Small and middle-sized packing plants still stack cartons on pallets by hand. Their lines change too often for a fixed palletizing cell. They need a palletizing robot arm on a column that two people can wheel to another line, set down and start the same day, without drilling the floor.

The machine stands beside a 1200 × 800 mm pallet. It takes closed cartons one at a time from a conveyor, from above, and lays them in layers. Conveyors slope and hall floors are uneven, so the gripper must tilt a little in any direction. In a stop or a power cut, neither the arm nor the carton may drop. The hall is dry, at 5 to 40 °C, with cardboard dust. The customer provides a guard with a door switch.

Buyers compare it with a year or two of wages. It is a middle-priced machine: cost counts, but not above reliability.

| Target or limit | Value |
|---|---|
| Load besides the gripper | 20 kg |
| Smallest carton | 300 × 200 mm |
| Rate | 7 cartons a minute |
| Reach, base axis to gripper axis | 1400 mm |
| Carton tops at that reach, above the floor | 400 to 1400 mm |
| Gripper tilt, any direction | 5° |
| Repeatability | ±0.5 mm |
| Base and cabinet in plan, with feet | 1550 × 1100 mm |
| Height when moved | 2400 mm |
| Mass | 450 kg |
| Stability | stands free, full load at full reach |
| Supply | 230 V single phase, 16 A socket; air at 6 bar |
| Gripper interface | ISO 9409-1-50-4-M6 |
| Safety | ISO 10218 |
| Volume | 200 a year |

## Design

**1. The far corner of the pallet sets the loads**

With a base 1100 mm wide, the centre of the farthest 300 × 200 carton lies 450 mm along and 1250 mm out, 1330 mm from the base axis. The 1400 mm reach covers it. The worst static case is the arm straight and level with a full carton. The worst moving case is a swing or a stop in that pose.

**2. Six turning joints, no lift**

A vertical lift with a level-swinging arm needs only four axes. But its carriage carries the arm's whole moment along a metre of guideway in cardboard dust, and it cannot tilt the gripper. Five turning joints tilt it only in the arm's own plane. The sixth, a wrist roll, gives tilt in every direction. It costs about 5 kg near the tip, some 70 N m at the shoulder.

**3. Links side by side**

The shoulder axis stands 1332 mm above the floor. From there it is 700 mm to the elbow, 660 mm to the wrist and 184 mm to the gripper axis: 1544 mm in the arm's plane.

A forked elbow would need a second bearing, and the fork would limit folding. I set the links side by side instead. Their axes are 205 mm apart, which leaves 82 mm between a Ø135 and a Ø112 tube. The wrist sits on the upper arm's side, so the fold ends where those two meet.

**4. One hollow drive in three sizes**

With estimated masses, the shoulder holds (5×0.35 + 11×0.70 + 4×1.03 + 5×1.36 + 5×1.38 + 5×1.54 + 26×1.54) × 9.81 = 740 N m. The same sum gives 330 N m at the elbow and 60 N m at the wrist pitch, or about 70 with the gripper tilted 5°.

| Joint | Needs | Rated | Gear peak | Brake, at the joint |
|---|---|---|---|---|
| Base, shoulder | 740 N m at the shoulder | 819 | 1147 | 1120 |
| Elbow | 330 N m | 447 | 647 | 640 |
| Three wrist joints | up to 70 N m | 130 | 229 | 224 |

- A planetary gear with 3 arcminutes of play leaves 1.4 mm at the gripper. Strain wave sets of 160:1 avoid that, and an encoder on each output reads the true angle.
- The large motor gives 8.2 × 160 × 0.65 = 853 N m, so the gear sets the limit there. At elbow and wrist the motor does.
- The base carries no gravity torque. It takes the shoulder's size, so that both share a housing, and uses its torque for swinging.
- Each brake's torque, times 160, lies just below its gear's peak. The gear's friction comes on top, so the load on the teeth in a brake stop is to be tested.
- One crossed roller bearing per joint carries the link. Its output flange is faced to the measured ring and hub to leave a 0.03 mm gap. The screws close that gap and clamp the inner ring.

**5. Three cables instead of thirty**

The base motor turns with its housing. With the drives in the cabinet, six motors' cores, brake leads and encoder leads would twist in the base joint: 6 × 5 = 30 cables. With a 48 V drive board in each joint, two power cores and one bus cable do. They pass a 22 mm bore, and 11 mm in the wrist. An aluminium bridge under each board carries its heat into the housing. The air hose and gripper lead run outside in a conduit, where they can be changed without opening a joint.

**6. Castings at the corners, tubes between**

Housings and the forearm's elbow are A356 in temper T6, sand cast: at 200 to 600 of a kind a year, patterns cost little and cores form the cable ways. The links are welded 6061 tubes, Ø135 × 5 and Ø112 × 4. At the gears' peaks they see 1147 N m / 64 cm³ and 647 N m / 35 cm³, about 18 MPa each. They are sized for stiffness: picking up a carton bends the upper arm by about half a millimetre at the gripper. Welding softens the T6 temper and leaves notches, so the strength and fatigue of the weld seams have still to be worked out.

**7. A deck that stands without anchors**

The arm sits on a welded frame: four 60 × 60 × 4 posts, a 20 mm head plate and a seat ring faced after welding. The cabinet sheets stand clear of the seat and carry none of its load. The deck is 12 mm plate, 113 kg low down. Four levelling castors and two wide front feet support it.

At full reach toward the ballast's side, the centre of gravity lies 83 kg m / 400 kg = 0.21 m from the column axis. The tipping edge is 0.40 m away.

**8. A gripper that tolerates open holes**

A 300 × 200 carton covers 40 of the 56 suction cells. Each cell breathes through a 0.6 mm hole, so an open one leaks roughly 2 l/min: 32 l/min for 16, against the ejector's 300. At 40 kPa, half its vacuum, 40 cells of Ø20 hold 40 × 314 × 0.04 = 500 N against 196 N. Stopping a full-speed swing in 0.5 s takes 1.55 / 0.5 × 1.4 = 4.3 m/s² along the path and 1.55² × 1.4 = 3.4 inward, together 5.5, so 20 × (9.8 + 5.5 / 0.5) = 420 N at friction 0.5, and double on rough board. So the controller waits for 60 kPa, 750 N, before the arm lifts, and swings a full load at no more than 75°/s, where the same sum gives 371 N, or 742 on rough board. A power cut's harder brake stop has to be worked out.

**9. Stopping with a carton in the air**

The controller ramps the axes down. Half a second later the safety relay opens both contactors and the brake line, whatever the software does. The shut-off valve keeps its state and the ejector's supply valve is open without current, so suction goes on as long as there is air.

**Making**

- Housings, pedestal, forearm elbow: sand cast; joint faces and seats machined.
- Motor cans, gear cases, hubs, flanges: turned aluminium, 7075 where bearing or set-screw loads need it.
- Joint caps: injection moulded PC-ABS, with draft and screw bosses.
- Cabinet: 2 mm DC01, laser cut, folded, welded, powder coated; the door is 4 mm.
- Deck: laser-cut plate and sawn square tube, welded.
- Bought: gears, frameless motors, brakes, encoders, bearings, seals, switchgear, air unit, castors.

**Assembly and service**

1. Weld the deck frame; machine the seat; coat; fit castors and feet.
2. Screw down the equipped backplate, then the control box, then the column.
3. Build each drive on the bench. The wave generator goes in last, in open view, so the mesh can be checked. Then add the motor, and after it the brake.
4. Slide each drive into its housing from the output end. Add hub, encoders, heat plate and board from both ends.
5. Stack the arm joint by joint, drawing the cables through.
6. Fit gripper and conduit, close the caps, test earth and stops, set each axis's zero at its marks.

Boards are reached under the caps and switchgear through a side cover. Changing a gear means parting the arm at that joint.

**Check against the brief**

| Target | Verdict |
|---|---|
| 20 kg | not shown yet: 740 of 819 N m at the shoulder leaves under a tenth, on estimated masses; these have to be worked out from the model, with conduit and cables |
| 300 × 200 carton | grip to be tested on rough board |
| 7 a minute | to be tested; 90° swings with ramps of 0.5 s, 1.7 s loaded at 75°/s and 1.5 s empty at 89°/s, four strokes of 1 s and 1 s of gripping make 8.2 s |
| Reach 1400 mm | met, 1566 mm: 1544 in the arm's plane and 260 aside |
| Carton tops 400 to 1400 mm | met; at 1400 mm radius the foam reaches from about 320 to 1630 mm |
| Tilt 5° | met by wrist pitch and roll |
| ±0.5 mm | to be tested |
| Plan 1550 × 1100 mm | met, about 1390 × 1000 over feet and pendant |
| Height 2400 mm | met, about 2180 with the upper arm upright |
| 450 kg | met, about 380 by estimate |
| Wheeled by two people, running the same day | to be tested with 380 kg on 50 mm wheels; if floor joints stop them, the castors need larger wheels |
| Stands free | met at rest; emergency stop to be tested |
| Supply | air met, unit for 10 bar; mains 3400 W / 230 V = 14.8 A, but losses and power factor at full load are to be tested |
| Tool interface | met: screws, pilot, pin and the Ø63 face; a Ø100 end would keep off tools that reach round the standard's Ø63 |
| ISO 10218, dust, 5 to 40 °C | missed: base, shoulder and elbow lack mechanical stops, and the cabinet's fan lacks a dust filter; the safety circuits' performance level has to be worked out; the rest to be tested |
| No drop in a stop or power cut | missed for the carton: suction ends if the compressor stops too, and the grip in a brake stop has to be worked out; the brakes hold the arm |
| 200 a year | casting, cutting and turning suit it; moulds for 200 to 600 caps of a kind a year have to be costed |
| Middle price | open: six strain wave sets weigh heavily, and the whole must be costed against a year or two of wages before release |

Weak spots:

- The posts resist twisting with about 170 kN m/rad in bending and 260 in torsion. At peak torque that is 2.7 mrad, 4 mm at the gripper. It springs back, but settling may cost time, and the cycle leaves only 60 / 7 − 8.2 = 0.4 s for it. The settling time has to be worked out, and the posts braced if it is longer.
- The elbow output flange's collar root is the most stressed of the three sizes: an estimated 449 MPa against a yield of 503, still to be tested. That is 1.12, too thin for a part that holds up the forearm, and misses the usual 1.5: collar, root radius and clamping gap must be worked out together, for fatigue too.
- Axis ranges are software limits; there are no hard stops. A control fault could drive the arm into the guard: base, shoulder and elbow need mechanical stops, adjustable at the base. Their places on the castings, and buffers that catch a full-speed swing, have to be worked out.
- The 22 kg ballast slab helps mainly when the arm reaches to the opposite side.
- The door's fan and vent slots let cardboard dust in to the mains switchgear. Both need filter mats, and the cabinet's temperature in a 40 °C hall has to be worked out with them.
- If the air supply itself fails, the carton is lost. A power cut can stop the compressor too, so the need that no carton drops then is missed: an air receiver with a non-return valve must feed the ejector until the carton is lifted off. Its size has to be worked out.

The model below has no receiver, stops, filter mats or reworked collar yet. These four, the grip on rough board and in a brake stop, and all else above that is still to be worked out, tested or costed hold up its release.

design.py (build123d, millimetres) builds the pieces and their assembly, and ends with product, the parts list, where each made piece names the folder of its shop programs. Its other words: bodies: what moves as one, the first standing still; joins: how the copies of a body hold; joints: a tree, each at 0 in the pose drawn; after: joints that move first; holds_by: the pair that keeps a setting, or hand, or load; lifts_off: kept on by its weight, or free to be pulled out; couples: gears, screws, belts and cables; cables: drawn only; order: each copy with the way it comes from, and how far; show: about six seconds of the product at work; yearly: how many are made in a year; spec: the ratings, loads, sizes and flows of such a product; drives: what moves each axis; tools: tool points with their payload; unit: two parts of one bought reducer or screw. Part 1 of 5:

FILE: design.py
"""Movable six-axis palletizing arm for 20 kg, on a column cabinet and a wheeled deck."""

import math
from collections import defaultdict
from dataclasses import dataclass, replace
from functools import cache

from build123d import *


# ---------------------------------------------------------------- deck and load frame
DECK_FRONT, DECK_REAR, DECK_W, DECK_T, DECK_CORNER = -580, 735, 910, 12, 5
DECK_Z = 162  # top of the deck
RAIL, RAIL_WALL, TUBE_CORNER = 50, 3, 5  # square tube under the deck's edge
RAIL_Z = DECK_Z - DECK_T - RAIL
PAD, PAD_T, CASTOR_PITCH = 110, 12, 76
CASTOR_X, CASTOR_Y = (-400, 675), 400
FOOT_X, FOOT_Y, FOOT_D, FOOT_PAD, FOOT_PAD_T = -525, (DECK_W - RAIL) / 2, 140, 50, 20
POST, POST_WALL, POST_X, POST_Y = 60, 4, (-200, 30), 100
POST_SCREW_Z = (260, 500, 740)
HEAD_X, HEAD_W, HEAD_T = (-245, 140), 270, 20  # plate on the posts
SEAT_D, SEAT_BORE, SEAT_T, SEAT_STOCK, SEAT_CLEAR = 254, 200, 13, 2, 3  # ring on that plate, faced after welding; the hood is cut clear of it
BASE_PIN, BASE_PIN_L, BASE_PIN_OUT = 10, 40, 8  # a dowel and a diamond pin run from the frame up into the pedestal
SLAB_X, SLAB_Y, SLAB_T = (45, 465), (-395, -175), 30
SLAB_SCREW_PITCH = 300

# ---------------------------------------------------------------- cabinet
SHEET, BEND_R, K_TIGHT, K_WIDE = 2, 2, 0.38, 0.5
COLUMN_FRONT, COLUMN_REAR, COLUMN_W, COLUMN_TOP, BEVEL = -395, 80, 340, 1055, 15
CONSOLE_X, CONSOLE_ANGLE = 405, 52.5  # the console slopes down from here
BOX_FRONT, BOX_REAR, BOX_W, BOX_TOP, BOX_R = 70, 690, 332, 840, 12
NOTCH_R = 8  # of the column's sides, over the box
COVER_X, COVER_Z, COVER_LAP = (90, 670), (190, 820), 20  # on the box's far side, facing the switchgear
CONSOLE_L = (COLUMN_TOP - BOX_TOP - SHEET) / math.sin(math.radians(CONSOLE_ANGLE))
FOOT_FLANGE, FOOT_HOLE = 28, 12  # turned-in foot of each side, and its nuts from the edge
COLUMN_SCREW_X, BOX_SCREW_X = (-340, -90), (170, 610)
PANEL_W, PANEL_Z, PANEL_LAP, PANEL_EDGE = 248, (196, 884), 22, 10
DOOR_W, DOOR_Z, DOOR_T, DOOR_LAP = 300, (185, 805), 4, 20
DOOR_GAP, DOOR_SEAL = 2, (6, 3)  # the foam strip that the lock squeezes
HINGE_AT, HINGE_Z = (BOX_REAR + 11, DOOR_W / 2 + 7), (270, 720)
LOCK_AT, FAN_AT, FAN, FAN_PITCH = (-112, 730), (0, 295), 120, 105  # on the door
VENT_AT, VENT_L, VENT_W, VENT_PITCH = (20, 725), 100, 5, 11
PENDANT_GLAND_AT = (-100, 230)
BACKPLATE_X, BACKPLATE_TOP, BACKPLATE_T, BACKPLATE_FOOT = (5, 665), 815, 4, 36
BACKPLATE_Y = -POST_Y - POST / 2
MOUNT, MOUNT_CORNER, MOUNT_T, TONGUE_X, TONGUE_W = 270, 45, 11.5, -335, 160  # black plate under the pedestal
MOUNT_GAP, HOOD_SEAL = 3.5, 5  # it stands clear of the hood, over a square foam strip
MOUNT_Z = COLUMN_TOP + MOUNT_GAP + MOUNT_T
HEAD_Z = MOUNT_Z - MOUNT_T - SEAT_T - HEAD_T
HARNESS_D, AIR_HOLE_D = 80, 30
JUNCTION_X, JUNCTION, JUNCTION_WALL = -222, (170, 150, 70), 3
JUNCTION_PITCH = (120, 100)
JUNCTION_EAR, JUNCTION_EAR_SCREW = 30, (10, 68)  # two feet reach round the pedestal: their length; their screws, from the wall and from the middle
SCREEN_AT, SCREEN, SCREEN_CUT = 100, (160, 214), (128, 186)  # down the console
BUTTON_ROW = 212
BUTTON_Y = {"Reset button": -130, "Start button": -80, "Mode switch": -30, "Stop button": 40, "Isolator": 115}  # but for the first
LAMP_AT, TOP_BUTTON_AT = [(305, 100), (325, -80)], (345, -125)
# On the service panel, as seen from the front: across, height
AIR_UNIT_AT, AIR_UNIT_OUT, AIR_UNIT_PITCH, AIR_BRACKET_AT = (-19, 535), 43, 58, [(-49, 568), (11, 568)]
PRESSURE_SWITCH_AT, AIR_FEED_AT, MAINS_AT = (66, 572), (84, 535), (-70, 268)
AIR_PORT_AT = [(76, 472), (76, 431), (76, 390)]
SOCKET_AT = [(u, v) for u in (-70, 76) for v in (346, 305)]  # the guard's door switch, outside stop, outside reset and start, conveyor
# On the backplate: x, z, width, height, depth
SWITCHGEAR = {
    "Drive supply": (200, 640, 178, 278, 64), "Controller": (410, 690, 150, 180, 60), "Control supply": (580, 690, 115, 215, 30),
    "Brake chopper": (160, 320, 80, 170, 60), "Safety relay": (345, 490, 90, 100, 114), "Air valve": (260, 300, 32, 110, 45),
    "Mains filter": (580, 290, 60, 110, 45), "Breaker": (615, 490, 36, 85, 70), "Terminal block": (420, 290, 130, 50, 42),
    "Contactor": (430, 490, 45, 80, 92), "Rail contactor": (495, 480, 55, 120, 110), "Rail fuse": (560, 480, 36, 120, 76),
    "Fuse terminal": (400, 378, 60, 50, 42)}
EAR = 14
# A stud on each metal part that can be touched: its two coordinates on that face
EARTH_AT = {"backplate": (-510, 215), "deck": (520, -40), "box": (85, 300), "cover": (320, 260), "column": (-60, 330), "panel": (0, 300), "door": (95, 420)}

# ---------------------------------------------------------------- arm
PEDESTAL_D, PEDESTAL_FLANGE, PEDESTAL_H, PEDESTAL_PCD, PEDESTAL_BOLTS = 256, 16, 131, 234, 8
PEDESTAL_CONE_D, PEDESTAL_CONE_H, PEDESTAL_BORE = 224, 102, 184
UPPER_ARM, UPPER_D, UPPER_WALL, FLANGE_T, FLANGE_NECK = 700, 135, 5, 22, 22
FOREARM, FORE_D, FORE_WALL, FORE_OFFSET, FORE_NECK = 660, 112, 4, 102, 22
ELBOW_REACH, ELBOW_WALL, WELD_SPIGOT = 150, 8, 8
# Sections of the forearm's elbow, each from the inside of the bend to the outside: x, z, x, z
ELBOW_ROWS = [(79, 24, -79, 24), (79.5, 30, -73, 64), (83, 37, -47, 108), (92, 42.5, 2, 142), (110, 45.5, 68, 156), (138, 46, 138, 158)]
FORE_RELIEF = 0.3  # the forearm's end stops short of its socket's floor
RING_T, PILOT = 19, 6  # socket ring between base and shoulder; length of the flanges' pilots
GAP, FIT, LEAD_IN = 1, 0.04, 0.5  # moving seams; play of a pilot; chamfers
DIAMOND_PLAY, DIAMOND_FLANK = 0.02, 30  # a diamond pin's play in its reamed holes, and the angle of its head's four flats
EDGE_BREAK = 0.3  # on the cut edges that a hand can meet
NIP = 0.15  # gap between the two pieces that clamp a crossed roller bearing's outer ring, which may be 0.1 under its width
OUTPUT_NIP, COLLAR_ROOT = 0.03, 0.6  # each output flange is faced to its measured inner ring and hub, for this gap between it and the hub; root radius of its collar
BALL_ROW, BALL_PLAY = 2, 0.05  # width of a ball bearing's row, and its end play
BEARING_FLOAT, SPRING_SHIM_T = 1, 0.5  # end float of the cable tubes' bearings; steel shim behind each rotor's wave spring
SLEEVE_T, SLEEVE_TIGHT = 0.3, 0.08  # wear sleeve on the pedestal's seal land, and its interference
CONE_AT, CONE_DRAW, CONE_TIP = 10, 0.2, 2.5  # the shoulder's set screws: depth in the socket, offset of their seats, tip
DOT_D, DOT_DEEP, DOT_PITCH, DOT_IN = 2.5, 0.4, 12, 2.5  # zero marks: three on each housing, one by the seam on the part that it turns against
PLUG = 6  # thread and length of the plug in each housing's leak test port
CAP_WALL, CAP_DRAFT, CAP_BOSS, GASKET_T, GASKET_SET, CAP_SPOT = 3, 0.6, 12.4, 2, 1.35, 3.2  # the foam gaskets are drawn unsqueezed
CLAMP_W, CLAMP_T, HOSE_D, HOSE_STAND = 19, 1, 18, 24
UPPER_CLAMP_AT, FORE_CLAMP_AT = (149, 323), (252, 426)
FOREARM_RISE, WRIST_PITCH, WRIST_ROLL = 3.6, 2.1, 4.2
# ISO 9409-1-50-4-M6
TOOL_PCD, TOOL_PILOT, TOOL_FACE_D, TOOL_PIN = 50, 31.5, 63, 6
TOOL_RINGS = ((110, 12), (TOOL_FACE_D, 12))  # diameter and height of the tool flange's two steps
TOOL_WEB = 23  # under its screws' washers
SHAFT_D, SHAFT_L, SHAFT_FLANGE, SHAFT_SEAT, SHAFT_PCD = 36, 173, 12, 3, 22
SHAFT_PIN, SHAFT_PIN_X = 6, 12  # keys the gripper to its shaft
GRIP_L, GRIP_W, GRIP_BODY, GRIP_PLATE, GRIP_FOAM, GRIP_CORNER = 345, 260, 30, 12, 12, 3
GRIP_ROW_Z, GRIP_ROW_PITCH, GRIP_ROW = 9, 10, 7  # screws in the spare threads along the gripper's side
GRIP_WALL, GRIP_RIB, GRIP_FLOOR, GRIP_SKIN, GRIP_BOSS, GRIP_POCKET_R = 15, 40, 5, 4, 14, 9
GRIP_LAND, GRIP_SCREW_IN, GRIP_THICK_FLOOR = 9.5, 6, 10  # metal rim outside the gasket; floor under the ejector
SUCTION_GRID, SUCTION_PITCH, SUCTION_D, FOAM_HOLE_D = (4, 7), (33, 32), 0.6, 20  # in each half
EJECTOR_AT, EJECTOR, EJECTOR_PITCH = (-118, -45), (36, 110, 20), 90

# The drive board, the same in every joint
BOARD_D, BOARD_SHIFT, BOARD_FLAT, BOARD_BORE, BOARD_T = 100, -8, 30, 22, 1.6
BOARD_SCREWS = [(x, side * y) for x, y in ((-37, 32), (15, 37)) for side in (-1, 1)]
SOCKETS = {"axis power": (-47, 7), "branch power": (22.5, 7), "wrist power": (-23.4, -6.7), "axis bus": (-33, 14), "branch bus": (22, 27.5),
           "motor": (-11, -38), "brake": (-22, 42), "encoder": (-4, 43)}
TERMINAL_PITCH = 14
# The heat plate spans the housing under the board, on two cast shelves, and carries the encoder reader and the cable tube's bearing
HEAT_X, HEAT_T, HEAT_CORNER, HEAT_GAP, HEAT_PAD, HEAT_PAD_AT = (-42, 20), 8, 10, 3, (44, 32), (-11, -28)
SHELF_X, SHELF_W, SHELF_T, SHELF_SCREW_X, SHELF_PIN = (-32, 10), 12, 10, (-24, 2), 5
READER_T, READER_SEAT, READER_PLUG, READER_PLUG_OUT, ENCODER_T, ENCODER_GAP = 2.5, 1, 156, 8, 4, 0.5


@dataclass(frozen=True)
class Gear:
    """A strain wave cup set of a standard frame size; the circular spline takes 12 screws and the boss 8"""
    size: int
    d: float  # circular spline
    width: float
    pcd: float
    thread: int
    screw: int
    pitch_d: float
    cup: float  # from the boss's face to the circular spline
    boss: float
    bore: float
    boss_pcd: float
    boss_screw: tuple  # thread, length
    boss_pins: tuple  # two diamond pins: diameter, circle

    wall = property(lambda g: 0.012 * g.pitch_d)
    boss_t = property(lambda g: round(7 * g.wall, 1))


@dataclass(frozen=True)
class Joint:
    """One size of joint. z runs from the housing's output end to its cap, and the branch points along +x."""
    name: str
    r: float  # housing
    wall: float
    length: float  # with the cap
    branch_z: float
    branch_l: float
    seam_z: float  # the cap's seam on the axis
    seam_slope: float
    cap_edge: float
    cap_screws: tuple
    boss_r: float
    marks: tuple  # zero marks: angle and height on the housing, angle on the socket
    plug: tuple  # place and outward direction
    # From here to the torque: the inside
    gear: Gear
    roller: tuple  # crossed roller bearing: bore, diameter, width, rollers' circle
    flange: tuple  # of the gear case: diameter, thickness, bolt circle, screws, thread, screw length
    body: tuple  # of the gear case: diameter, the housing's throat
    case_pin: int  # the two pins between gear case and housing
    cord: float  # of the gear room's O-rings
    lip: tuple  # of the bearing ring: thickness, step for the screw heads
    output: tuple  # bolt circle, screws, thread, screw length, dowel
    collar: tuple  # of the output flange: diameter, thickness
    seal: tuple  # shaft, housing, width
    socket: tuple  # diameter, depth, rim of the hub, radial screws, thread, screw length, dowel
    web: float  # of the hub
    motor: tuple  # diameter, stack, air gap diameter, rotor bore, end winding, slots, poles
    can: tuple  # diameter, shield thread
    front: tuple  # rotor bearings: bore, diameter, width
    bearing: tuple
    spring: tuple  # wave spring behind the rear one: diameter, bore, thickness, fitted and free height, newtons
    shaft_bore: float
    brake: tuple  # diameter, length, thread
    tube: tuple  # diameter, bore
    tube_seal: tuple  # diameter, width
    tube_bearing: tuple  # bore, diameter, width
    reader: float  # diameter of the encoder's
    span: float  # of the heat plate
    wires: tuple  # diameters of a power core, the bus cable and a motor core
    leads: tuple  # angles at which the motor's cores leave the end shield
    lane: float  # radius at which the harness passes the motor
    torque: tuple  # continuous, peak
    lug: tuple = None  # cable lug: height of its flat over the axis, corner radius
    bulge: float = 0
    blend: float = 0  # between barrel and branch
    crease: float = 0  # the cap's top falls away from this x
    branch_flange: tuple = None  # pilot, bolt circle, thread, dowel
    branch_step: float = 1  # the branch's radius is so much under the barrel's
    round_pins: int = 1  # of each pair in gear case and socket; the rest are diamond pins

    kind = property(lambda j: "Small" if j.bulge else "Large")  # the elbow takes the large encoder, tube bearing and wave spring
    branch_r = property(lambda j: j.r - j.branch_step)
    ring_z = property(lambda j: j.seal[2] + 1 + j.flange[4] - j.lip[1])
    roller_z = property(lambda j: j.ring_z + j.lip[0])
    roller_end = property(lambda j: j.roller_z + j.roller[2])
    out_z = property(lambda j: j.roller_z - RIM)  # the hub's face
    flange_z = property(lambda j: j.out_z + OUTPUT_NIP)  # the output flange's
    case_z = property(lambda j: j.roller_end - RIM)
    seat_z = property(lambda j: j.case_z + j.flange[1])
    seat_end = property(lambda j: j.seat_z + 3.5 * j.flange[4])
    boss_z = property(lambda j: j.roller_end + j.collar[1] + 1)  # the flexspline's boss
    spline_z = property(lambda j: j.boss_z + j.gear.cup)
    back_z = property(lambda j: j.spline_z + j.gear.width)
    front_z = property(lambda j: j.back_z + 2.5)
    floor_z = property(lambda j: j.front_z + j.front[2])
    stack_z = property(lambda j: j.floor_z + 1 + j.motor[4])
    stack_end = property(lambda j: j.stack_z + j.motor[1])
    can_end = property(lambda j: j.stack_end + j.motor[4] + 6)
    bearing_z = property(lambda j: j.can_end - 2)
    spring_z = property(lambda j: j.bearing_z + j.bearing[2])
    shim_z = property(lambda j: j.spring_z + j.spring[3])
    shield_end = property(lambda j: j.spring_z + 5)
    brake_end = property(lambda j: j.shield_end + j.brake[1])
    disc_end = property(lambda j: j.brake_end + 1.5)  # of the brake disc's hub
    shaft_end = property(lambda j: j.disc_end + ENCODER_T)
    shoulder_z = property(lambda j: j.shaft_end + GAP)  # on the cable tube
    reader_z = property(lambda j: j.shoulder_z + ENCODER_T + ENCODER_GAP)
    heat_z = property(lambda j: j.reader_z + READER_T - READER_SEAT)
    board_z = property(lambda j: j.heat_z + HEAT_T + HEAT_GAP)
    gland = property(lambda j: round(0.76 * j.cord, 1))  # depth of an O-ring's seat
    room_r = property(lambda j: round(j.gear.pitch_d / 2 + 1.2))  # round the flexspline
    spline_ring = property(lambda j: 2 * j.room_r + 1)  # bores of the O-rings
    throat_ring = property(lambda j: math.ceil(j.body[0]))
    tail_d = property(lambda j: j.bearing[0] - 1)  # the rotor shaft behind its bearing
    nose_d = property(lambda j: j.front[0] - 2)  # the rotor shaft in the wave generator
    tube_z = property(lambda j: j.out_z - j.web + 2)


LARGE = Joint(
    "Large", r=100, wall=7, length=315, branch_z=130, branch_l=131, seam_z=250, seam_slope=14, cap_edge=3, lug=(122, 22), crease=15,
    cap_screws=((0, 92.5), (-92.5, 0), (0, -92.5), (107, -89.5), (104, 18)), boss_r=9.5, branch_flange=(160, 178, 8, 6),
    marks=(90, 20, -75), plug=((70, -99, 125), (0, -1, 0)),
    gear=Gear(45, d=155, width=19, pcd=140, thread=8, screw=60, pitch_d=114.3, cup=31.3, boss=72, bore=32, boss_pcd=54, boss_screw=(12, 35), boss_pins=(8, 61)),
    roller=(100, 150, 20, 123.8), flange=(188, 12, 176, 16, 6, 40), body=(160, 160.6), case_pin=6, cord=1.5, lip=(5, 6), output=(84, 12, 8, 45, 6),
    collar=(118, 10), seal=(160, 190, 15), socket=(146, 17, 14, 12, 10, 25, 8), web=20, motor=(115, 50, 87, 72, 6.5, 24, 28), can=(131, 4), front=(40, 52, 7),
    bearing=(35, 47, 7), shaft_bore=29, brake=(96, 26, 4), tube=(26, 22), tube_seal=(34, 4), tube_bearing=(25, 32, 4), reader=76, span=162,
    spring=(46.6, 39.2, 0.6, 2.2, 3.9, 90), wires=(6.5, 5, 4.2), leads=(310, 320, 330), lane=78, torque=(819, 1147))
MEDIUM = Joint(  # its barrel is 3 mm fuller than the branch asks, to leave a cast wall round seal and gear case
    "Medium", r=83, wall=6, length=245, branch_z=102, branch_l=92, branch_step=4, seam_z=193, seam_slope=10, cap_edge=3, lug=(88, 12), crease=4,
    cap_screws=((-6, 75), (-75.5, 0), (-6, -75), (77.5, -74.5), (70, 29)), boss_r=8, branch_flange=(124, 147, 6, 5),
    marks=(-90, 14, 0), plug=((62, -83, 108), (0, -1, 0)),
    gear=Gear(40, d=135, width=17, pcd=120, thread=6, screw=55, pitch_d=101.6, cup=28.6, boss=64, bore=32, boss_pcd=50, boss_screw=(10, 30), boss_pins=(6, 56)),
    roller=(80, 120, 16, 99), flange=(154, 8, 146, 16, 4, 30), body=(137.4, 138), case_pin=4, cord=1, lip=(4, 4), output=(69, 12, 6, 35, 5),
    collar=(93, 8), seal=(125, 155, 12), socket=(140, 20, 14, 12, 6, 16, 6), web=16, motor=(115, 25, 87, 72, 6.5, 24, 28), can=(129, 3), front=(40, 52, 7),
    bearing=(35, 47, 7), shaft_bore=29, brake=(96, 22, 4), tube=(26, 22), tube_seal=(34, 4), tube_bearing=(25, 32, 4), reader=76, span=130,
    spring=LARGE.spring, wires=(6.5, 5, 4.2), leads=(310, 320, 330), lane=68.3, torque=(447, 647))
SMALL = Joint(  # the tube's bearing is the inch size R1212
    "Small", r=57, wall=5, length=208, branch_z=103, branch_l=80, seam_z=165, seam_slope=0, cap_edge=9, bulge=29, blend=8,
    cap_screws=((41, 27.5), (-64, 35), (-64, -35), (41, -27.5)), boss_r=7, marks=(180, 11, 180), plug=((-86, 0, 87), (-1, 0, 0)),
    gear=Gear(25, d=85, width=10, pcd=75, thread=4, screw=35, pitch_d=63.5, cup=21.8, boss=40, bore=20, boss_pcd=30, boss_screw=(6, 20), boss_pins=(4, 34)),
    roller=(60, 90, 13, 74.2), flange=(104, 6, 97, 12, 3, 25), body=(87.4, 88), case_pin=4, cord=1, lip=(3, 0), output=(50, 8, 5, 25, 4),
    collar=(66.5, 5), seal=(85, 105, 10), socket=(100, 16, 13, 8, 4, 12, 5), web=10, motor=(70, 18, 51, 40, 5, 18, 20), can=(82, 3), front=(25, 37, 7),
    bearing=(20, 32, 7), shaft_bore=15, brake=(56, 20, 3), tube=(14, 11), tube_seal=(20, 3), tube_bearing=(12.7, 19.05, 5), reader=60, span=98,
    spring=(31.6, 26.4, 0.4, 1.6, 3, 50), wires=(3.3, 4, 2.2), leads=(176, 188, 200), lane=46, torque=(130, 229), round_pins=0)
BULGE_Z = (14, 40)  # the wrist housing swells between these heights
VENT_TURN, VENT_DOWN = -14, 34
CAP_SLOPE, SOCKET_FLOOR, BRANCH_FLANGE_T = 12, 8, 24
BOSS_DEPTH = 22  # of the cap screws' bosses, under the seam
RATIO, RIM, WASHER_RING_T = 160, 3, 3  # all gears; height of their pilots
FLAT, FLAT_PLAY = 0.6, 0.2  # depth of the two flats in the bores on a rotor shaft; the shaft is so much narrower across its own
HUB_WASHER_T, HUB_WASHER_LAND = 4, 3  # hardened ring under each hub's screws, and how far it reaches past their heads

# ---------------------------------------------------------------- holes
PITCH = {3: 0.5, 4: 0.7, 5: 0.8, 6: 1, 8: 1.25, 10: 1.5, 12: 1.75, 16: 2}
CLEARANCE = {3: 3.4, 4: 4.5, 5: 5.5, 6: 6.6, 8: 9, 10: 11, 12: 13.5}
HEAD_D = {3: 5.5, 4: 7, 5: 8.5, 6: 10, 8: 13, 10: 16, 12: 18}
WASHER = {4: (8, 1), 5: (10, 1), 6: (12, 1.6), 8: (16, 2), 12: (21, 2.3)}  # hardened, and captive on their screws: diameter, thickness
KEY = {3: 2.5, 4: 3, 5: 4, 6: 5, 8: 6, 10: 8, 12: 10}
CLINCH = {4: (5.4, 7.9, 2), 6: (8.7, 11, 4)}  # self-clinching nuts: hole, body, height
UP, DOWN = (0, 0, 1), (0, 0, -1)
ON_BASE = (Align.CENTER, Align.CENTER, Align.MIN)


@dataclass(frozen=True)
class Bore:
    """A drilled, tapped or reamed hole from its mouth along a direction; seat is a counterbore's diameter and depth."""
    at: Vector
    along: Vector
    kind: str
    d: float
    depth: float
    through: bool = False
    seat: tuple = (0, 0)
    sink: float = 0
    point: float = 140

    @property
    def drill_d(self):
        return round({"tap": self.d - PITCH.get(self.d, 0), "ream": self.d - 0.2}.get(self.kind, self.d) + 1e-6, 1)

    @property
    def drill_depth(self):
        return self.depth + (0 if self.through else {"tap": 2 * PITCH.get(self.d, 0), "ream": 1}.get(self.kind, 0))

    def solid(self):
        r, core = self.d / 2, self.drill_d / 2
        mouth = self.seat[0] / 2 or r
        side = [(self.sink / 2, -1), (self.sink / 2, 0), (mouth, self.sink / 2 - mouth)] if self.sink else [(mouth, 0)]
        if self.seat[0]:
            side += [(mouth, self.seat[1]), (r, self.seat[1])]
        side += [(r, self.depth)]
        if self.through:
            side += [(0, self.depth)]
        else:
            side += [(core, self.depth), (core, self.drill_depth)] * (self.kind != "drill") + [(0, self.drill_depth + core / math.tan(math.radians(self.point / 2)))]
        half = Face(Wire.make_polygon([(x, 0, z) for x, z in [(0, side[0][1]), *side]]))
        return Plane(self.at, z_dir=self.along) * Solid.revolve(half, 360, Axis.Z)


def plain(points, along, d, depth, **more):
    return [Bore(Vector(p), Vector(along), "drill", d, depth, True, **more) for p in points]


def tapped(points, along, m, depth, through=False, **more):
    return [Bore(Vector(p), Vector(along), "tap", m, depth, through, **more) for p in points]


def reamed(points, along, d, depth, through=False):
    return [Bore(Vector(p), Vector(along), "ream", d, depth, through) for p in points]


def dots(r, z, *angles):
    return [Bore(polar(r, angle, z), polar(-1, angle), "drill", DOT_D, DOT_DEEP, point=118) for angle in angles]


def polar(r, angle, z=0):
    return Vector(r * math.cos(math.radians(angle)), r * math.sin(math.radians(angle)), z)


def bolt_circle(d, count, z, start=None):
    """Evenly spaced points; the first stands half a step from +x unless start is given."""
    return [polar(d / 2, (180 / count if start is None else start) + 360 * k / count, z) for k in range(count)]


def grid(w, h, z=0, x=0, y=0):
    return [Vector(x + i * w / 2, y + k * h / 2, z) for i in (-1, 1) for k in (-1, 1)]


def spot(place, point):
    return (place * Pos(Vector(point))).position


def way(place, direction):
    return spot(place, direction) - place.position


def carried(place, holes):
    return [replace(h, at=spot(place, h.at), along=way(place, h.along)) for h in holes]


def drill(holes):
    """Cuts the holes in the part that is being built."""
    add([h.solid() for h in holes], mode=Mode.SUBTRACT)


def threads(holes):
    return [{"male": False, "d": h.d, "pitch": PITCH[h.d], "from": list(h.at), "to": list(h.at + h.along * h.depth)} for h in holes if h.kind == "tap"]


def sliding(d):
    """Radius of a pilot that slides into a bore of d; wide ones need more play."""
    return (d - (FIT if d < 60 else 0.07 if d < 120 else 0.1)) / 2


# ---------------------------------------------------------------- sketches
def eased(points, size=LEAD_IN):
    """A turned outline (radius, z), anticlockwise, with its square outside corners chamfered; a third number is a corner's own chamfer."""
    out = []
    for k, p in enumerate(points):
        here, c = Vector(*p[:2]), p[2] if len(p) > 2 else size
        a, b = (here - Vector(*points[k - 1][:2])).normalized(), (Vector(*points[(k + 1) % len(points)][:2]) - here).normalized()
        corners = [here - a * c, here + b * c] if a.cross(b).Z > 0.99 and p[0] > 0 and c else [here]
        out += [(round(v.X, 3), round(v.Y, 3)) for v in corners]
    return out


def polygon(points, plane=Plane.XY):
    return plane * Face(Wire.make_polygon(points))


def half_section(points):
    return polygon([p[:2] for p in points], Plane.XZ)


def hull(circles, z=0):
    """The outline stretched round circles (x, y, radius), taken anticlockwise."""
    normals, edges = [], []
    for (x0, y0, r0), (x1, y1, r1) in zip(circles, circles[1:] + circles[:1]):
        normals.append(math.degrees(math.atan2(y1 - y0, x1 - x0) - math.acos((r0 - r1) / math.hypot(x1 - x0, y1 - y0))))
    for k, (x, y, r) in enumerate(circles):
        centre, (x1, y1, r1), start = Vector(x, y, z), circles[(k + 1) % len(circles)], normals[k - 1]
        sweep = (normals[k] - start) % 360
        edges.append(Edge.make_three_point_arc(*(centre + polar(r, start + sweep * t) for t in (0, 0.5, 1))))
        edges.append(Edge.make_line(centre + polar(r, normals[k]), Vector(x1, y1, z) + polar(r1, normals[k])))
    return Face(Wire(edges))


def rod(d, low, high, place=Location()):
    return place * Solid.make_cylinder(d / 2, high - low, Plane.XY.offset(low))


def block(x, y, z):
    return Solid.make_box(x[1] - x[0], y[1] - y[0], z[1] - z[0], Plane((x[0], y[0], z[0])))


def turned(profile, holes=()):
    with BuildPart() as part:
        revolve(half_section(profile), Axis.Z)
        if holes:
            drill(holes)
    return part.part


def cut_edges(sheet):
    """The edges of a flat sheet's outline, windows and slots, on both of its sides; round holes keep theirs."""
    return [e for side in sheet.faces().filter_by(Plane.XY) for e in side.edges() if not e.is_closed]


def plate(outline, thickness, holes=(), edge=0):
    with BuildPart() as part:
        extrude(outline, amount=thickness, dir=UP)
        if edge:
            chamfer(cut_edges(part), edge)
        if holes:
            drill(holes)
    return part.part


def ring(outer, inner, low, high, edge=0):
    return eased([(inner / 2, low), (outer / 2, low), (outer / 2, high), (inner / 2, high)], edge)


@dataclass(frozen=True)
class Fold:
    """Sheet folded up along lines parallel to y. legs are outside sizes, along x of the blank."""
    legs: tuple
    angles: tuple
    t: float = SHEET
    r: float = BEND_R
    k: float = K_TIGHT

    def allowance(self, i):
        return math.radians(self.angles[i]) * (self.r + self.k * self.t)

    def deduction(self, i):
        return 2 * (self.r + self.t) * math.tan(math.radians(self.angles[i] / 2)) - self.allowance(i)

    def x(self, leg, along):
        """Where a point of a leg lies in the blank."""
        return sum(self.legs[i] - self.deduction(i) for i in range(leg)) + along

    def line(self, i):
        return self.x(i, self.legs[i]) - self.deduction(i) / 2

    def zone(self, i):
        return self.line(i) - self.allowance(i) / 2, self.line(i) + self.allowance(i) / 2


def folded(blank, fold, holes=(), edge=0):
    """The blank's flats, joined by its bends; edge is the chamfer on its cut edges."""
    place, start, solids = Location(), -1, []
    for i in range(len(fold.legs)):
        end, after = fold.zone(i) if i < len(fold.angles) else (fold.x(i, fold.legs[i]) + 1, None)
        flat = (blank & polygon([(start, -2000), (end, -2000), (end, 2000), (start, 2000)])).face()
        leg = Solid.extrude(flat, (0, 0, fold.t))
        if edge:
            leg = leg.chamfer(edge, None, [e for e in cut_edges(leg) if start + 1e-4 < e.center().X < end - 1e-4])
        solids.append(place * leg)
        if after:
            ys = [v.Y for v in flat.vertices() if abs(v.X - end) < 1e-4]
            section = Face(Wire.make_polygon([(end, min(ys), 0), (end, max(ys), 0), (end, max(ys), fold.t), (end, min(ys), fold.t)]))
            if edge:
                section = section.chamfer_2d(edge, edge, section.vertices())
            centre = Vector(end, 0, fold.t + fold.r)
            solids.append(place * Solid.revolve(section, fold.angles[i], Axis(centre, (0, -1, 0))))
            place, start = place * Pos(centre) * Rot(0, -fold.angles[i], 0) * Pos(-centre) * Pos(end - after, 0, 0), after
    with BuildPart() as part:
        add(solids)
        if holes:
            drill(holes)
    return part.part


def frame(origin, x, z):
    return Location(Plane(origin, x_dir=x, z_dir=z))


FLIP = Rot(180, 0, 0)


# ================================================================ joint housings and caps
def branch_face(j):
    """The branch's end face, looking out of the housing."""
    return frame((j.branch_l, 0, j.branch_z), (0, 0, 1), (1, 0, 0))


def seam_plane(j, lift=0):
    return Pos(0, 0, j.seam_z) * Rot(0, -j.seam_slope, 0) * Pos(0, 0, lift)


def seam_height(j, x):
    return j.seam_z + x * math.tan(math.radians(j.seam_slope))


def beyond(place):
    return place * block((-400, 400), (-400, 400), (0, 400))


def cap_outline(j, inset, z):
    """Section of housing and cap at the seam: a barrel with a squared cable lug, or with a bulge."""
    if j.bulge:
        return hull([(0, 0, j.r - inset), (-j.bulge, 0, j.r - inset)], z)
    flat, corner = j.lug
    return hull([(0, 0, j.r - inset), (flat - corner - 1.5, corner - j.r, corner - inset), (flat - corner, 0, corner - inset)], z)


def barrel(j, inset, low, high, swell=BULGE_Z):
    r = j.r - inset
    with BuildPart() as part:
        if j.bulge:
            rows = [(1, swell[0]), (0.86 * j.bulge, swell[1] - 6), (0.97 * j.bulge, swell[1]), (j.bulge, swell[1] + 6)]
            add(rod(2 * r, low, swell[0]))
            add(Solid.make_loft([hull([(0, 0, r), (-e, 0, r)], z).outer_wire() for e, z in rows], ruled=True))
            extrude(cap_outline(j, inset, rows[-1][1]), amount=high - rows[-1][1], dir=UP)
        else:
            add(rod(2 * r, low, j.branch_z))
            extrude(cap_outline(j, inset, j.branch_z), amount=high - j.branch_z, dir=UP)
    return part.part


def housing_skin(j, stock=0):
    """The outer body; stock is left on its three machined ends."""
    with BuildPart() as skin:
        add(barrel(j, 0, -stock, j.length))
        add(rod(2 * j.branch_r, -j.branch_l, stock, branch_face(j)))
        if j.blend:
            fillet(skin.edges().filter_by(GeomType.BSPLINE).sort_by(SortBy.LENGTH)[-1], j.blend)
        add(beyond(seam_plane(j, stock)), mode=Mode.SUBTRACT)
    return skin.part


def branch_passage(j):
    """Diameter and length of the cored way through the branch's flange or socket."""
    if j.branch_flange:
        return j.branch_flange[0] - 6, BRANCH_FLANGE_T - 4 * (j is MEDIUM)
    return j.socket[0] - 2 * j.socket[2], j.socket[1] + SOCKET_FLOOR - 2


def housing_room(j, stock=2.5):
    """The cored room: gear seat, motor room and branch, less the bosses of the cap screws and the heat plate's shelves."""
    mouth, throat, inner = j.flange[0] / 2 - stock, j.body[1] / 2 - stock, j.r - j.wall
    flare = j.seat_end + 0.9 * (inner - throat)
    passage, flange_t = branch_passage(j)
    with BuildPart() as room:
        add(barrel(j, j.wall, flare, j.length + 20, (flare + 1, flare + 24)))
        with BuildPart() as branch:
            add(rod(2 * (j.branch_r - j.wall - 1), -j.branch_l, 0, branch_face(j)))
            add(beyond(Pos(0, 0, flare + 3) * FLIP), mode=Mode.SUBTRACT)
        add(rod(2 * j.branch_r, -flange_t, 1, branch_face(j)), mode=Mode.SUBTRACT)
        add(rod(passage, throat - 2 - j.branch_l, 12, branch_face(j)) - beyond(Pos(0, 0, j.seat_end + 2) * FLIP))
        revolve(half_section([(0, -12), (mouth, -12), (mouth, j.seat_z - stock), (throat, j.seat_z - stock), (throat, j.seat_end), (inner, flare), (0, flare)]), Axis.Z)
        for x, y in j.cap_screws:
            foot = seam_height(j, x) - BOSS_DEPTH
            add(Pos(x, y) * turned([(0, foot - j.boss_r), (j.boss_r, foot), (j.boss_r, j.length + 30), (0, j.length + 30)]), mode=Mode.SUBTRACT)
        for side in (-1, 1):
            add(block(SHELF_X, sorted((side * (j.span / 2 - SHELF_W), side * j.r)), (j.heat_z - SHELF_T, j.heat_z + stock)), mode=Mode.SUBTRACT)
    return room.part


def housing_seat(j):
    """What is bored from the output end: radius and depth for the seal and for flange, O-ring and body of the gear case."""
    return [(j.seal[1] / 2, j.seal[2]), (j.flange[0] / 2, j.seat_z), (j.body[0] / 2 + 1.5 * j.cord, j.seat_z + j.gland), (j.body[1] / 2, j.seat_end + 4)]


def branch_seat(j):
    """Radius and depth of the bore in the branch."""
    return (j.branch_flange[0] / 2, PILOT + 1) if j.branch_flange else (j.socket[0] / 2, j.socket[1])


def stepped_bore(steps):
    """Steps (radius, depth) into +z, with a lead-in at the mouth."""
    points = [(0, 0), (steps[0][0] + LEAD_IN, 0), (steps[0][0], LEAD_IN)]
    for (r, depth), (next_r, _) in zip(steps, [*steps[1:], (0, 0)]):
        points += [(r, depth), (next_r, depth)]
    return half_section(points)


def radial(j, d, z):
    """Mouths and directions of a socket's radial screws, on diameter d."""
    return [(p, Vector(-p.X, -p.Y).normalized()) for p in bolt_circle(d, j.socket[3], z)]


def socket_dowels(j, z):
    return bolt_circle(j.socket[0] - j.socket[2], 2, z, 0)


def socket_screws(j, outside):
    """The holes round a socket that opens on z = 0 and runs into +z: tapped for set screws at the shoulder, else countersunk."""
    d, depth, _, _, m, _, _ = j.socket
    through = (outside - d) / 2 + 1
    if j is LARGE:
        return [h for p, along in radial(j, outside, CONE_AT) for h in tapped([p], along, m, through, True)]
    return [h for p, along in radial(j, outside, depth / 2 + 0.5) for h in plain([p], along, CLEARANCE[m], through, sink=2.24 * m + 0.4)]


def socket_holes(j, outside):
    return socket_screws(j, outside) + reamed(socket_dowels(j, j.socket[1]), UP, j.socket[6], SOCKET_FLOOR, True) + dots(outside / 2, DOT_IN, j.marks[2])


def flange_points(j, z):
    return bolt_circle(j.branch_flange[1], 12, z)


def flange_dowel(j, z):
    return [polar(j.branch_flange[1] / 2, 7.5, z)]


def case_pins(j, z):
    """Between the gear case's screws, and not opposite, so that the drive goes in one way only."""
    _, _, pcd, count, _, _ = j.flange
    return [polar(pcd / 2, angle, z) for angle in (90, 270 - 360 / count)]


def seat_holes(j):
    _, _, pcd, count, m, length = j.flange
    return (tapped(bolt_circle(pcd, count, j.seat_z), UP, m, length - (j.seat_z - j.ring_z - j.lip[1]) + 2 * PITCH[m])
            + reamed(case_pins(j, j.seat_z), UP, j.case_pin, j.case_pin + 2))


def shelf_points(j, xs, z):
    return [Vector(x, side * (j.span - SHELF_W) / 2, z) for side in (-1, 1) for x in xs]


def shelf_pins(j, z):
    return shelf_points(j, [sum(SHELF_SCREW_X) / 2], z)


def shelf_holes(j):
    return tapped(shelf_points(j, SHELF_SCREW_X, j.heat_z), DOWN, 5, SHELF_T, True) + reamed(shelf_pins(j, j.heat_z), DOWN, SHELF_PIN, SHELF_T, True)


def plug_hole(j):
    at, out = j.plug
    return tapped([at], -Vector(out), PLUG, j.wall + 2, True)


def skin_holes(j):
    angle, z, _ = j.marks
    return plug_hole(j) + dots(j.r, z, *(angle + k * round(math.degrees(DOT_PITCH / j.r)) for k in (-1, 0, 1)))


def branch_holes(j):
    if not j.branch_flange:
        return carried(branch_face(j) * FLIP, socket_holes(j, 2 * j.branch_r))
    _, _, m, dowel = j.branch_flange
    return carried(branch_face(j), tapped(flange_points(j, 0), DOWN, m, 2 * m - 1) + reamed(flange_dowel(j, 0), DOWN, dowel, 8))


def cap_seat_holes(j):
    return [h for x, y in j.cap_screws for h in tapped([(x, y, seam_height(j, x) + 2)], DOWN, 4, CAP_SPOT + 14, seat=(8, CAP_SPOT + 2))]


@cache
def housing(j):
    with BuildPart() as part:
        add(housing_skin(j))
        add(housing_room(j), mode=Mode.SUBTRACT)
        revolve(stepped_bore(housing_seat(j)), Axis.Z, mode=Mode.SUBTRACT)
        add(branch_face(j) * FLIP * Solid.revolve(stepped_bore([branch_seat(j)]), 360, Axis.Z), mode=Mode.SUBTRACT)
        add(block(SHELF_X, about(j.span + 2 * GAP), (j.heat_z, j.heat_z + SHELF_T)), mode=Mode.SUBTRACT)
        drill(seat_holes(j) + branch_holes(j) + cap_seat_holes(j) + shelf_holes(j) + skin_holes(j))
    return part.part


def cap_foot(j):
    """The lowest point of the cap's rim."""
    return seam_plane(j, GASKET_SET) * Pos(-(j.r + j.bulge) / math.cos(math.radians(j.seam_slope)), 0)


def cap_body(j, inset):
    low, top, edge = cap_foot(j).position.Z - 2, j.length - inset, max(j.cap_edge - inset, CAP_WALL / 3)
    with BuildPart() as part:
        extrude(cap_outline(j, inset, low), amount=top - low, dir=UP, taper=CAP_DRAFT)
        if j.crease:
            add(beyond(Pos(j.crease, 0, top) * Rot(0, -CAP_SLOPE, 0)), mode=Mode.SUBTRACT)
        crown = [f for f in part.faces().filter_by(GeomType.PLANE) if f.normal_at().Z > 0.9]
        fillet([e for f in crown for e in f.edges() if sum(e in g.edges() for g in crown) == 1], edge)
    return part.part


def drafted(d, low, high, at):
    """A round that widens upward by the cap's draft."""
    return Pos(*at, low) * Solid.make_cone(d / 2, d / 2 + (high - low) * math.tan(math.radians(CAP_DRAFT)), high - low)


def cap_holes(j):
    """Deep counterbores, so that all cap screws are alike."""
    holes = []
    for x, y in j.cap_screws:
        depth = j.length - seam_height(j, x) + CAP_SPOT
        holes += plain([(x, y, j.length)], DOWN, CLEARANCE[4], depth, seat=(7.6, depth - 7))
    return holes


def vent_place(j):
    """The pressure vent, on the side away from the branch."""
    return Rot(0, 0, VENT_TURN) * frame((0.5 - j.r, 0, j.length - VENT_DOWN), (0, 0, 1), (-1, 0, 0))


def vent_hole(j):
    return carried(vent_place(j), plain([(0, 0, 1)], DOWN, 12, CAP_WALL + 3))


@cache
def moulded_cap(j):
    with BuildPart() as part:
        add(cap_body(j, 0))
        with BuildPart(mode=Mode.SUBTRACT) as room:
            add(cap_body(j, CAP_WALL))
            add([drafted(CAP_BOSS, seam_height(j, x) - 8, j.length, (x, y)) for x, y in j.cap_screws], mode=Mode.SUBTRACT)  # bosses
        add(beyond(seam_plane(j, GASKET_SET) * FLIP), mode=Mode.SUBTRACT)
        # Spigots locate the cap and set the gasket's squeeze
        add([drafted(7.5, seam_height(j, x) - CAP_SPOT, seam_height(j, x) + 4, (x, y)) for x, y in j.cap_screws])
        drill(cap_holes(j))
        add([drafted(h.seat[0] + FIT, j.length - h.seat[1], j.length, (h.at.X, h.at.Y)) for h in cap_holes(j)], mode=Mode.SUBTRACT)
    return part.part


def cap(j):
    with BuildPart() as part:
        add(moulded_cap(j))
        if j is LARGE:
            drill(vent_hole(j))
    return part.part


@cache
def gasket_blank(j):
    """The cap's footprint on the seam."""
    def on_seam(inset):
        prism = Solid.extrude(cap_outline(j, inset, 0), (0, 0, 2 * j.length)).moved(seam_plane(j).inverse())
        return (Face.make_rect(400, 400) & prism).face()
    centres = [(x / math.cos(math.radians(j.seam_slope)), y) for x, y in j.cap_screws]
    with BuildSketch() as blank:
        add(on_seam(0.3))
        with BuildSketch(mode=Mode.SUBTRACT):
            add(on_seam(j.wall))
            with Locations(*centres):
                Circle(j.boss_r + 0.5, mode=Mode.SUBTRACT)
        with Locations(*centres):
            Circle(4.4, mode=Mode.SUBTRACT)
    return blank.sketch


def gasket(j):
    return plate(gasket_blank(j), GASKET_T)


# ================================================================ inside a joint
def roller_shoulders(j):
    """Radii up to which the inner ring, and from which the outer ring, is clamped."""
    return j.roller[3] / 2 - 3, j.roller[3] / 2 + 4


def bearing_ring_profile(j):
    """Bears on the crossed roller bearing's split ring alone, and clamps it to the gear case."""
    (d, _, pcd, _, m, _), lip, seat = j.flange, roller_shoulders(j)[1], (j.roller[1] + FIT) / 2
    boss, face, back = (pcd - HEAD_D[m]) / 2 - 1, j.ring_z + j.lip[1], j.case_z - NIP
    step = [(boss, j.ring_z), (boss, face)] * bool(j.lip[1])
    return eased([(lip, j.ring_z), *step, (d / 2 - 0.25, face), (d / 2 - 0.25, back), (seat, back), (seat, j.roller_z), (lip, j.roller_z)])


def case_flange_holes(j, low, high):
    _, _, pcd, count, m, _ = j.flange
    return plain(bolt_circle(pcd, count, low), UP, CLEARANCE[m], high - low)


def bearing_ring_holes(j):
    return case_flange_holes(j, j.ring_z + j.lip[1], j.case_z - NIP)


def gear_case_profile(j):
    """Centres the bearing at one end, and the circular spline with its O-ring at the other. The screws' counterbores open into the room round the collar."""
    bore, seat, pilot, ledge = j.room_r, (j.roller[1] + FIT) / 2, (j.gear.d + FIT) / 2, spline_screw_seat(j)
    room = max(roller_shoulders(j)[1], (j.gear.pcd - HEAD_D[j.gear.thread]) / 2)
    flange, body, gland = sliding(j.flange[0]), j.body[0] / 2, j.spline_ring / 2 + j.cord
    return eased([(bore, ledge), (room, ledge), (room, j.roller_end), (seat, j.roller_end), (seat, j.case_z), (flange, j.case_z), (flange, j.seat_z),
                  (body, j.seat_z), (body, j.spline_z + RIM), (pilot, j.spline_z + RIM), (pilot, j.spline_z), (gland, j.spline_z),
                  (gland, j.spline_z - j.gland), (bore, j.spline_z - j.gland)], 0.3)


def spline_points(j, z):
    return bolt_circle(j.gear.pcd, 12, z)


def spline_screw_seat(j):
    m = j.gear.thread
    return j.back_z + 1.5 * m - j.gear.screw + WASHER[m][1]


def spline_screw_holes(j):
    """These screws bear on hardened washers, pass gear case and circular spline, and end in the motor can."""
    m = j.gear.thread
    return plain(spline_points(j, j.case_z), UP, CLEARANCE[m], j.spline_z - j.case_z, seat=(WASHER[m][0] + 0.5, spline_screw_seat(j) - j.case_z))


def gear_case_holes(j):
    return case_flange_holes(j, j.case_z, j.seat_z) + spline_screw_holes(j) + reamed(case_pins(j, j.case_z), UP, j.case_pin, j.flange[1], True)


def output_flange_profile(j):
    """The hub's screws close the nip with a third to a half of their preload, which clamps the bearing's inner ring; the rest presses flange and hub together."""
    seat, collar, boss, spigot = (j.roller[0] - FIT) / 2, j.collar[0] / 2, j.gear.boss / 2, sliding(j.gear.bore)
    bore = j.tube[0] / 2 + 0.5
    return eased([(bore, j.flange_z), (seat, j.flange_z), (seat, j.roller_end), (collar, j.roller_end), (collar, j.boss_z - 1), (boss, j.boss_z - 1), (boss, j.boss_z),
                  (spigot, j.boss_z), (spigot, j.boss_z + RIM), (bore, j.boss_z + RIM)], 0.4)


def boss_points(j, z):
    return bolt_circle(j.gear.boss_pcd, 8, z)


def boss_pins(j, z):
    return bolt_circle(j.gear.boss_pins[1], 2, z, 0)


def boss_pin_depth(j):
    """In the output flange; the rest of the 16 mm pin stands in the flexspline's boss."""
    return 16 - min(8, math.floor(j.gear.boss_t))


def output_flange_holes(j):
    _, _, m, length, dowel = j.output
    return (tapped(output_points(j, j.flange_z), UP, m, length - j.web - HUB_WASHER_T + 2 * PITCH[m]) + reamed(output_dowel(j, j.flange_z), UP, dowel, 8)
            + tapped(boss_points(j, j.boss_z), DOWN, j.gear.boss_screw[0], j.boss_z - j.flange_z, True)
            + reamed(boss_pins(j, j.boss_z), DOWN, j.gear.boss_pins[0], boss_pin_depth(j)))


def output_flange(j):
    with BuildPart() as part:
        revolve(half_section(output_flange_profile(j)), Axis.Z)
        under_collar = part.edges().filter_by(GeomType.CIRCLE).filter_by_position(Axis.Z, j.roller_end - FIT, j.roller_end + FIT)
        fillet(under_collar.sort_by(SortBy.RADIUS)[0], COLLAR_ROOT)
        drill(output_flange_holes(j))
    return part.part


def washer_ring_blank(j):
    m = j.gear.boss_screw[0]
    with BuildSketch() as blank:
        Circle((j.gear.boss_pcd + HEAD_D[m]) / 2 + 1)
        Circle(j.tube[0] / 2 + 1, mode=Mode.SUBTRACT)
        with Locations(*boss_points(j, 0)):
            Circle(CLEARANCE[m] / 2, mode=Mode.SUBTRACT)
    return blank.sketch


def can_profile(j):
    """Sits on the circular spline and its O-ring, and carries the rotor's front bearing and the stator."""
    stator, room, seat, pilot = j.motor[0] / 2, j.motor[0] / 2 - 2, j.front[1] / 2 + 0.012, (j.gear.d + FIT) / 2
    recess, body, flange = j.spline_ring / 2 + j.cord, j.body[0] / 2, j.back_z + 2.5 * j.gear.thread + 1
    return eased([(seat - 2, j.back_z + j.gland), (recess, j.back_z + j.gland), (recess, j.back_z), (pilot, j.back_z), (pilot, j.back_z - RIM), (body, j.back_z - RIM),
                  (body, flange), (j.can[0] / 2, flange), (j.can[0] / 2, j.can_end), (stator, j.can_end, LEAD_IN), (stator, j.stack_z), (room, j.stack_z),
                  (room, j.floor_z), (seat, j.floor_z, LEAD_IN), (seat, j.front_z), (seat - 2, j.front_z)], 0.3)


def shield_points(j, z):
    return bolt_circle((j.can[0] + j.motor[0]) / 2, 4, z)


def can_holes(j):
    m = j.gear.thread
    return tapped(spline_points(j, j.back_z), UP, m, 1.5 * m + 2 * PITCH[m]) + tapped(shield_points(j, j.can_end), DOWN, j.can[1], 9)


def journals(j):
    """Diameter (k5) and ends of the two ground bearing seats."""
    return [(j.front[0] + 0.012, j.back_z, j.floor_z), (j.bearing[0] + 0.012, j.bearing_z, j.shield_end - 1)]

def rotor_shaft_profile(j, stock=0):
    """stock is left on the journals for grinding."""
    front, rear = (d / 2 + stock for d, _, _ in journals(j))
    nose, collar, seat, tail, bore = sliding(j.nose_d), j.motor[3] / 2 + 2.5, sliding(j.motor[3]), sliding(j.tail_d), j.shaft_bore / 2
    pocket, deep, end = j.tube_seal[0] / 2, j.spline_z + j.tube_seal[1], j.shaft_end
    first, second = j.front[0] / 2 + 1.5, j.bearing[0] / 2 + 1.5
    return eased([(pocket, j.spline_z), (nose, j.spline_z), (nose, j.back_z), (front, j.back_z), (front, j.floor_z), (first, j.floor_z), (first, j.floor_z + 1.5),
                  (collar, j.floor_z + 1.5), (collar, j.stack_z - 2), (seat, j.stack_z - 2), (seat, j.stack_end + 2), (second, j.stack_end + 2),
                  (second, j.bearing_z), (rear, j.bearing_z), (rear, j.shield_end - 1), (tail, j.shield_end), (tail, end), (bore, end), (bore, deep), (pocket, deep)], 0.3)


def shaft_flats(j):
    """Diameter and ends of the two pairs of flats: for the wave generator, and for brake disc and encoder ring."""
    return [(j.nose_d, j.spline_z, j.back_z), (j.tail_d, j.shield_end + 1, j.shaft_end)]


def rotor_shaft(j):
    with BuildPart() as part:
        revolve(half_section(rotor_shaft_profile(j)), Axis.Z)
        for d, low, high in shaft_flats(j):
            with Locations((0, 0, low)), GridLocations(d - 2 * FLAT - FLAT_PLAY + 10, 0, 2, 1):
                Box(10, d, high - low, align=ON_BASE, mode=Mode.SUBTRACT)
    return part.part


def shield_profile(j):
    """The rear bearing's outer ring slides in it, and a wave spring on the lip preloads both of the rotor's bearings."""
    seat, spigot = j.bearing[1] / 2 + 0.012, sliding(j.motor[0])
    lip = j.shim_z + SPRING_SHIM_T
    return eased([(seat, j.can_end - 2), (spigot, j.can_end - 2), (spigot, j.can_end), (j.can[0] / 2, j.can_end), (j.can[0] / 2, j.shield_end),
                  (seat - 4, j.shield_end), (seat - 4, lip), (seat, lip)])


def brake_points(j, z):
    return bolt_circle(j.brake[0] - 2 * j.brake[2] - 2, 3, z, 0)


def shield_screw_holes(j):
    return plain(shield_points(j, j.shield_end), DOWN, CLEARANCE[j.can[1]], j.shield_end - j.can_end)


def lead_holes(j):
    """The motor's three cores leave along the axis, beside the brake, so that they pass the housing's throat inside the can's outline."""
    d = round(j.wires[2] + 3)
    return plain([polar((j.motor[0] - d) / 2 - 1, angle, j.shield_end) for angle in j.leads], DOWN, d, j.shield_end - j.can_end + 2)


def shield_holes(j):
    return shield_screw_holes(j) + lead_holes(j) + tapped(brake_points(j, j.shield_end), DOWN, j.brake[2], j.shield_end - j.can_end + 2, True)


def tube_lands(j):
    """Diameter and ends of the cable tube's two ground lands: for hub and seal, and (k5) for encoder ring and bearing."""
    return [(j.tube[0], j.tube_z, j.shoulder_z), (j.tube_bearing[0] + (0.008 if j is SMALL else 0.012), j.shoulder_z, j.reader_z + READER_T + j.tube_bearing[2])]


def cable_tube_profile(j, stock=(0, 0)):
    """The cone between the lands leads the seal's lip on, and stops the encoder ring; stock is left on them for grinding."""
    (body, low, shoulder), (seat, _, high) = tube_lands(j)
    bore, body, seat, foot = j.tube[1] / 2, body / 2 + stock[0], seat / 2 + stock[1], shoulder - stock[1]
    return eased([(bore, low), (body, low, 0.3 + stock[0]), (body, foot - body + seat), (seat, foot), (seat, high), (bore, high)], 0.3)


def cable_tube(j):
    return turned(cable_tube_profile(j))


def output_nose(j, sleeve=0):
    """The end of a hub that enters the seal and is piloted on the output flange, from outside in. Its rim clamps the bearing's inner ring."""
    land, neck, pilot, tube = j.seal[0] / 2 - sleeve, roller_shoulders(j)[0], j.roller[0] / 2, j.tube[0] / 2 + FIT / 2
    return [(land, j.seal[2], 1), (neck, j.seal[2]), (neck, j.roller_z), (pilot, j.roller_z), (pilot, j.out_z), (tube, j.out_z), (tube, j.tube_z), (j.tube[1] / 2, j.tube_z, 0.3)]


def output_points(j, z):
    return bolt_circle(j.output[0], j.output[1], z)


def output_dowel(j, z):
    return [polar(j.output[0] / 2, 3 * 360 / j.output[1], z)]


def output_screw_holes(j):
    return plain(output_points(j, j.out_z - j.web), UP, CLEARANCE[j.output[2]], j.web)


def hub_washer_blank(j):
    pcd, _, m, _, _ = j.output
    with BuildSketch() as blank:
        Circle((pcd + HEAD_D[m]) / 2 + HUB_WASHER_LAND)
        Circle((pcd - HEAD_D[m]) / 2 - HUB_WASHER_LAND, mode=Mode.SUBTRACT)
        with Locations(*output_points(j, 0)):
            Circle(CLEARANCE[m] / 2, mode=Mode.SUBTRACT)
    return blank.sketch


def output_holes(j):
    return output_screw_holes(j) + reamed(output_dowel(j, j.out_z - j.web), UP, j.output[4], j.web, True)


SOCKET_ON_HUB = Pos(0, 0, -GAP) * FLIP


def spigot_holes(j, relief=0):
    """Threads for a socket's radial screws, and its two dowels. The shoulder's hub has cone seats instead, which lie short of
    the set screws, so that these wedge it onto the socket's floor."""
    d, depth, rim, _, m, _, dowel = j.socket
    if j is LARGE:
        holes = [Bore(p, along, "drill", 3, m / 2, sink=m, point=118) for p, along in radial(j, 2 * sliding(d), CONE_AT - CONE_DRAW)]
    else:
        holes = [h for p, along in radial(j, d, depth / 2 + 0.5) for h in tapped([p], along, m, rim + 0.5, True)]
    return carried(SOCKET_ON_HUB, holes + reamed(socket_dowels(j, depth - relief), DOWN, dowel, 8 - relief))


def hub_profile(j):
    spigot, pocket, end = sliding(j.socket[0]), j.socket[0] / 2 - j.socket[2], -GAP - j.socket[1]
    floor = j.out_z - j.web
    return eased([(pocket, end), (spigot, end, 1), (spigot, -GAP / 2), (j.seal[0] / 2, -GAP / 2), *output_nose(j), (j.tube[1] / 2, floor), (pocket, floor)])


def hub_holes(j):
    return output_holes(j) + spigot_holes(j)


@cache
def board_blank():
    with BuildSketch() as blank:
        with Locations((BOARD_SHIFT, 0)):
            Circle(BOARD_D / 2)
        with Locations((BOARD_FLAT, 0)):  # the harness passes this flat
            Rectangle(BOARD_D, BOARD_D, align=(Align.MIN, Align.CENTER), mode=Mode.SUBTRACT)
        Circle(BOARD_BORE / 2, mode=Mode.SUBTRACT)
    return blank.sketch


def board_points(z):
    return [Vector(x, y, z) for x, y in BOARD_SCREWS]


def board_holes():
    return plain(board_points(BOARD_T), DOWN, 3.2, BOARD_T)


def make_drive_board():
    return plate(board_blank(), BOARD_T, board_holes())


def heat_plate_outline(j):
    with BuildSketch() as outline:
        add(panel(HEAT_X, about(j.span), HEAT_CORNER))
        Circle(j.reader / 2 + 3)
        fillet(outline.vertices().filter_by_position(Axis.Y, *about(j.reader)).filter_by_position(Axis.X, HEAT_X[1] - 1, HEAT_X[1] + 1), HEAT_CORNER)
    return outline.sketch


def heat_plate_seats(j):
    """Radius and depth of the reader's pilot in the underside and, from its floor, of the seat in which the bearing floats and the way for the harness."""
    _, d, width = j.tube_bearing
    return [(j.reader / 2 + FIT, READER_SEAT), (d / 2 + 0.012, width + BEARING_FLOAT), (round(d) / 2 - 1, HEAT_T - READER_SEAT)]


def reader_points(j, z):
    return bolt_circle(j.reader - 8, 3, z)


def heat_screw_holes(j):
    return plain(shelf_points(j, SHELF_SCREW_X, HEAT_T), DOWN, CLEARANCE[5], HEAT_T, seat=(9, 5))


def heat_plate_holes(j):
    return (heat_screw_holes(j) + reamed(shelf_pins(j, 0), UP, SHELF_PIN, HEAT_T, True) + tapped(board_points(HEAT_T), DOWN, 3, HEAT_T, True)
            + tapped(reader_points(j, READER_SEAT), UP, 3, HEAT_T - READER_SEAT, True))


def heat_plate(j):
    pilot, *seats = heat_plate_seats(j)
    with BuildPart() as part:
        extrude(heat_plate_outline(j), amount=HEAT_T)
        revolve(stepped_bore([pilot]), Axis.Z, mode=Mode.SUBTRACT)
        revolve(Pos(0, 0, READER_SEAT) * stepped_bore(seats), Axis.Z, mode=Mode.SUBTRACT)
        drill(heat_plate_holes(j))
    return part.part


def make_heat_plate():
    return heat_plate(LARGE)


def make_large_housing():
    return housing(LARGE)


def make_large_cap():
    return cap(LARGE)


def make_large_gasket():
    return gasket(LARGE)


def make_large_bearing_ring():
    return turned(bearing_ring_profile(LARGE), bearing_ring_holes(LARGE))


def make_large_gear_case():
    return turned(gear_case_profile(LARGE), gear_case_holes(LARGE))


def make_large_output_flange():
    return output_flange(LARGE)


def make_large_washer_ring():
    return plate(washer_ring_blank(LARGE), WASHER_RING_T)


def make_large_motor_can():
    return turned(can_profile(LARGE), can_holes(LARGE))


def make_large_rotor_shaft():
    return rotor_shaft(LARGE)


def make_large_end_shield():
    return turned(shield_profile(LARGE), shield_holes(LARGE))


def make_large_cable_tube():
    return cable_tube(LARGE)


def make_large_hub():
    return turned(hub_profile(LARGE), hub_holes(LARGE))


def make_large_hub_washer():
    return plate(hub_washer_blank(LARGE), HUB_WASHER_T)


def make_medium_housing():
    return housing(MEDIUM)


def make_medium_cap():
    return cap(MEDIUM)


def make_medium_gasket():
    return gasket(MEDIUM)


def make_medium_bearing_ring():
    return turned(bearing_ring_profile(MEDIUM), bearing_ring_holes(MEDIUM))


def make_medium_gear_case():
    return turned(gear_case_profile(MEDIUM), gear_case_holes(MEDIUM))


def make_medium_output_flange():
    return output_flange(MEDIUM)


def make_medium_washer_ring():
    return plate(washer_ring_blank(MEDIUM), WASHER_RING_T)


def make_medium_motor_can():
    return turned(can_profile(MEDIUM), can_holes(MEDIUM))


def make_medium_rotor_shaft():
    return rotor_shaft(MEDIUM)


def make_medium_end_shield():
    return turned(shield_profile(MEDIUM), shield_holes(MEDIUM))


def make_medium_cable_tube():
    return cable_tube(MEDIUM)


def make_medium_heat_plate():
    return heat_plate(MEDIUM)


def make_medium_hub():
    return turned(hub_profile(MEDIUM), hub_holes(MEDIUM))
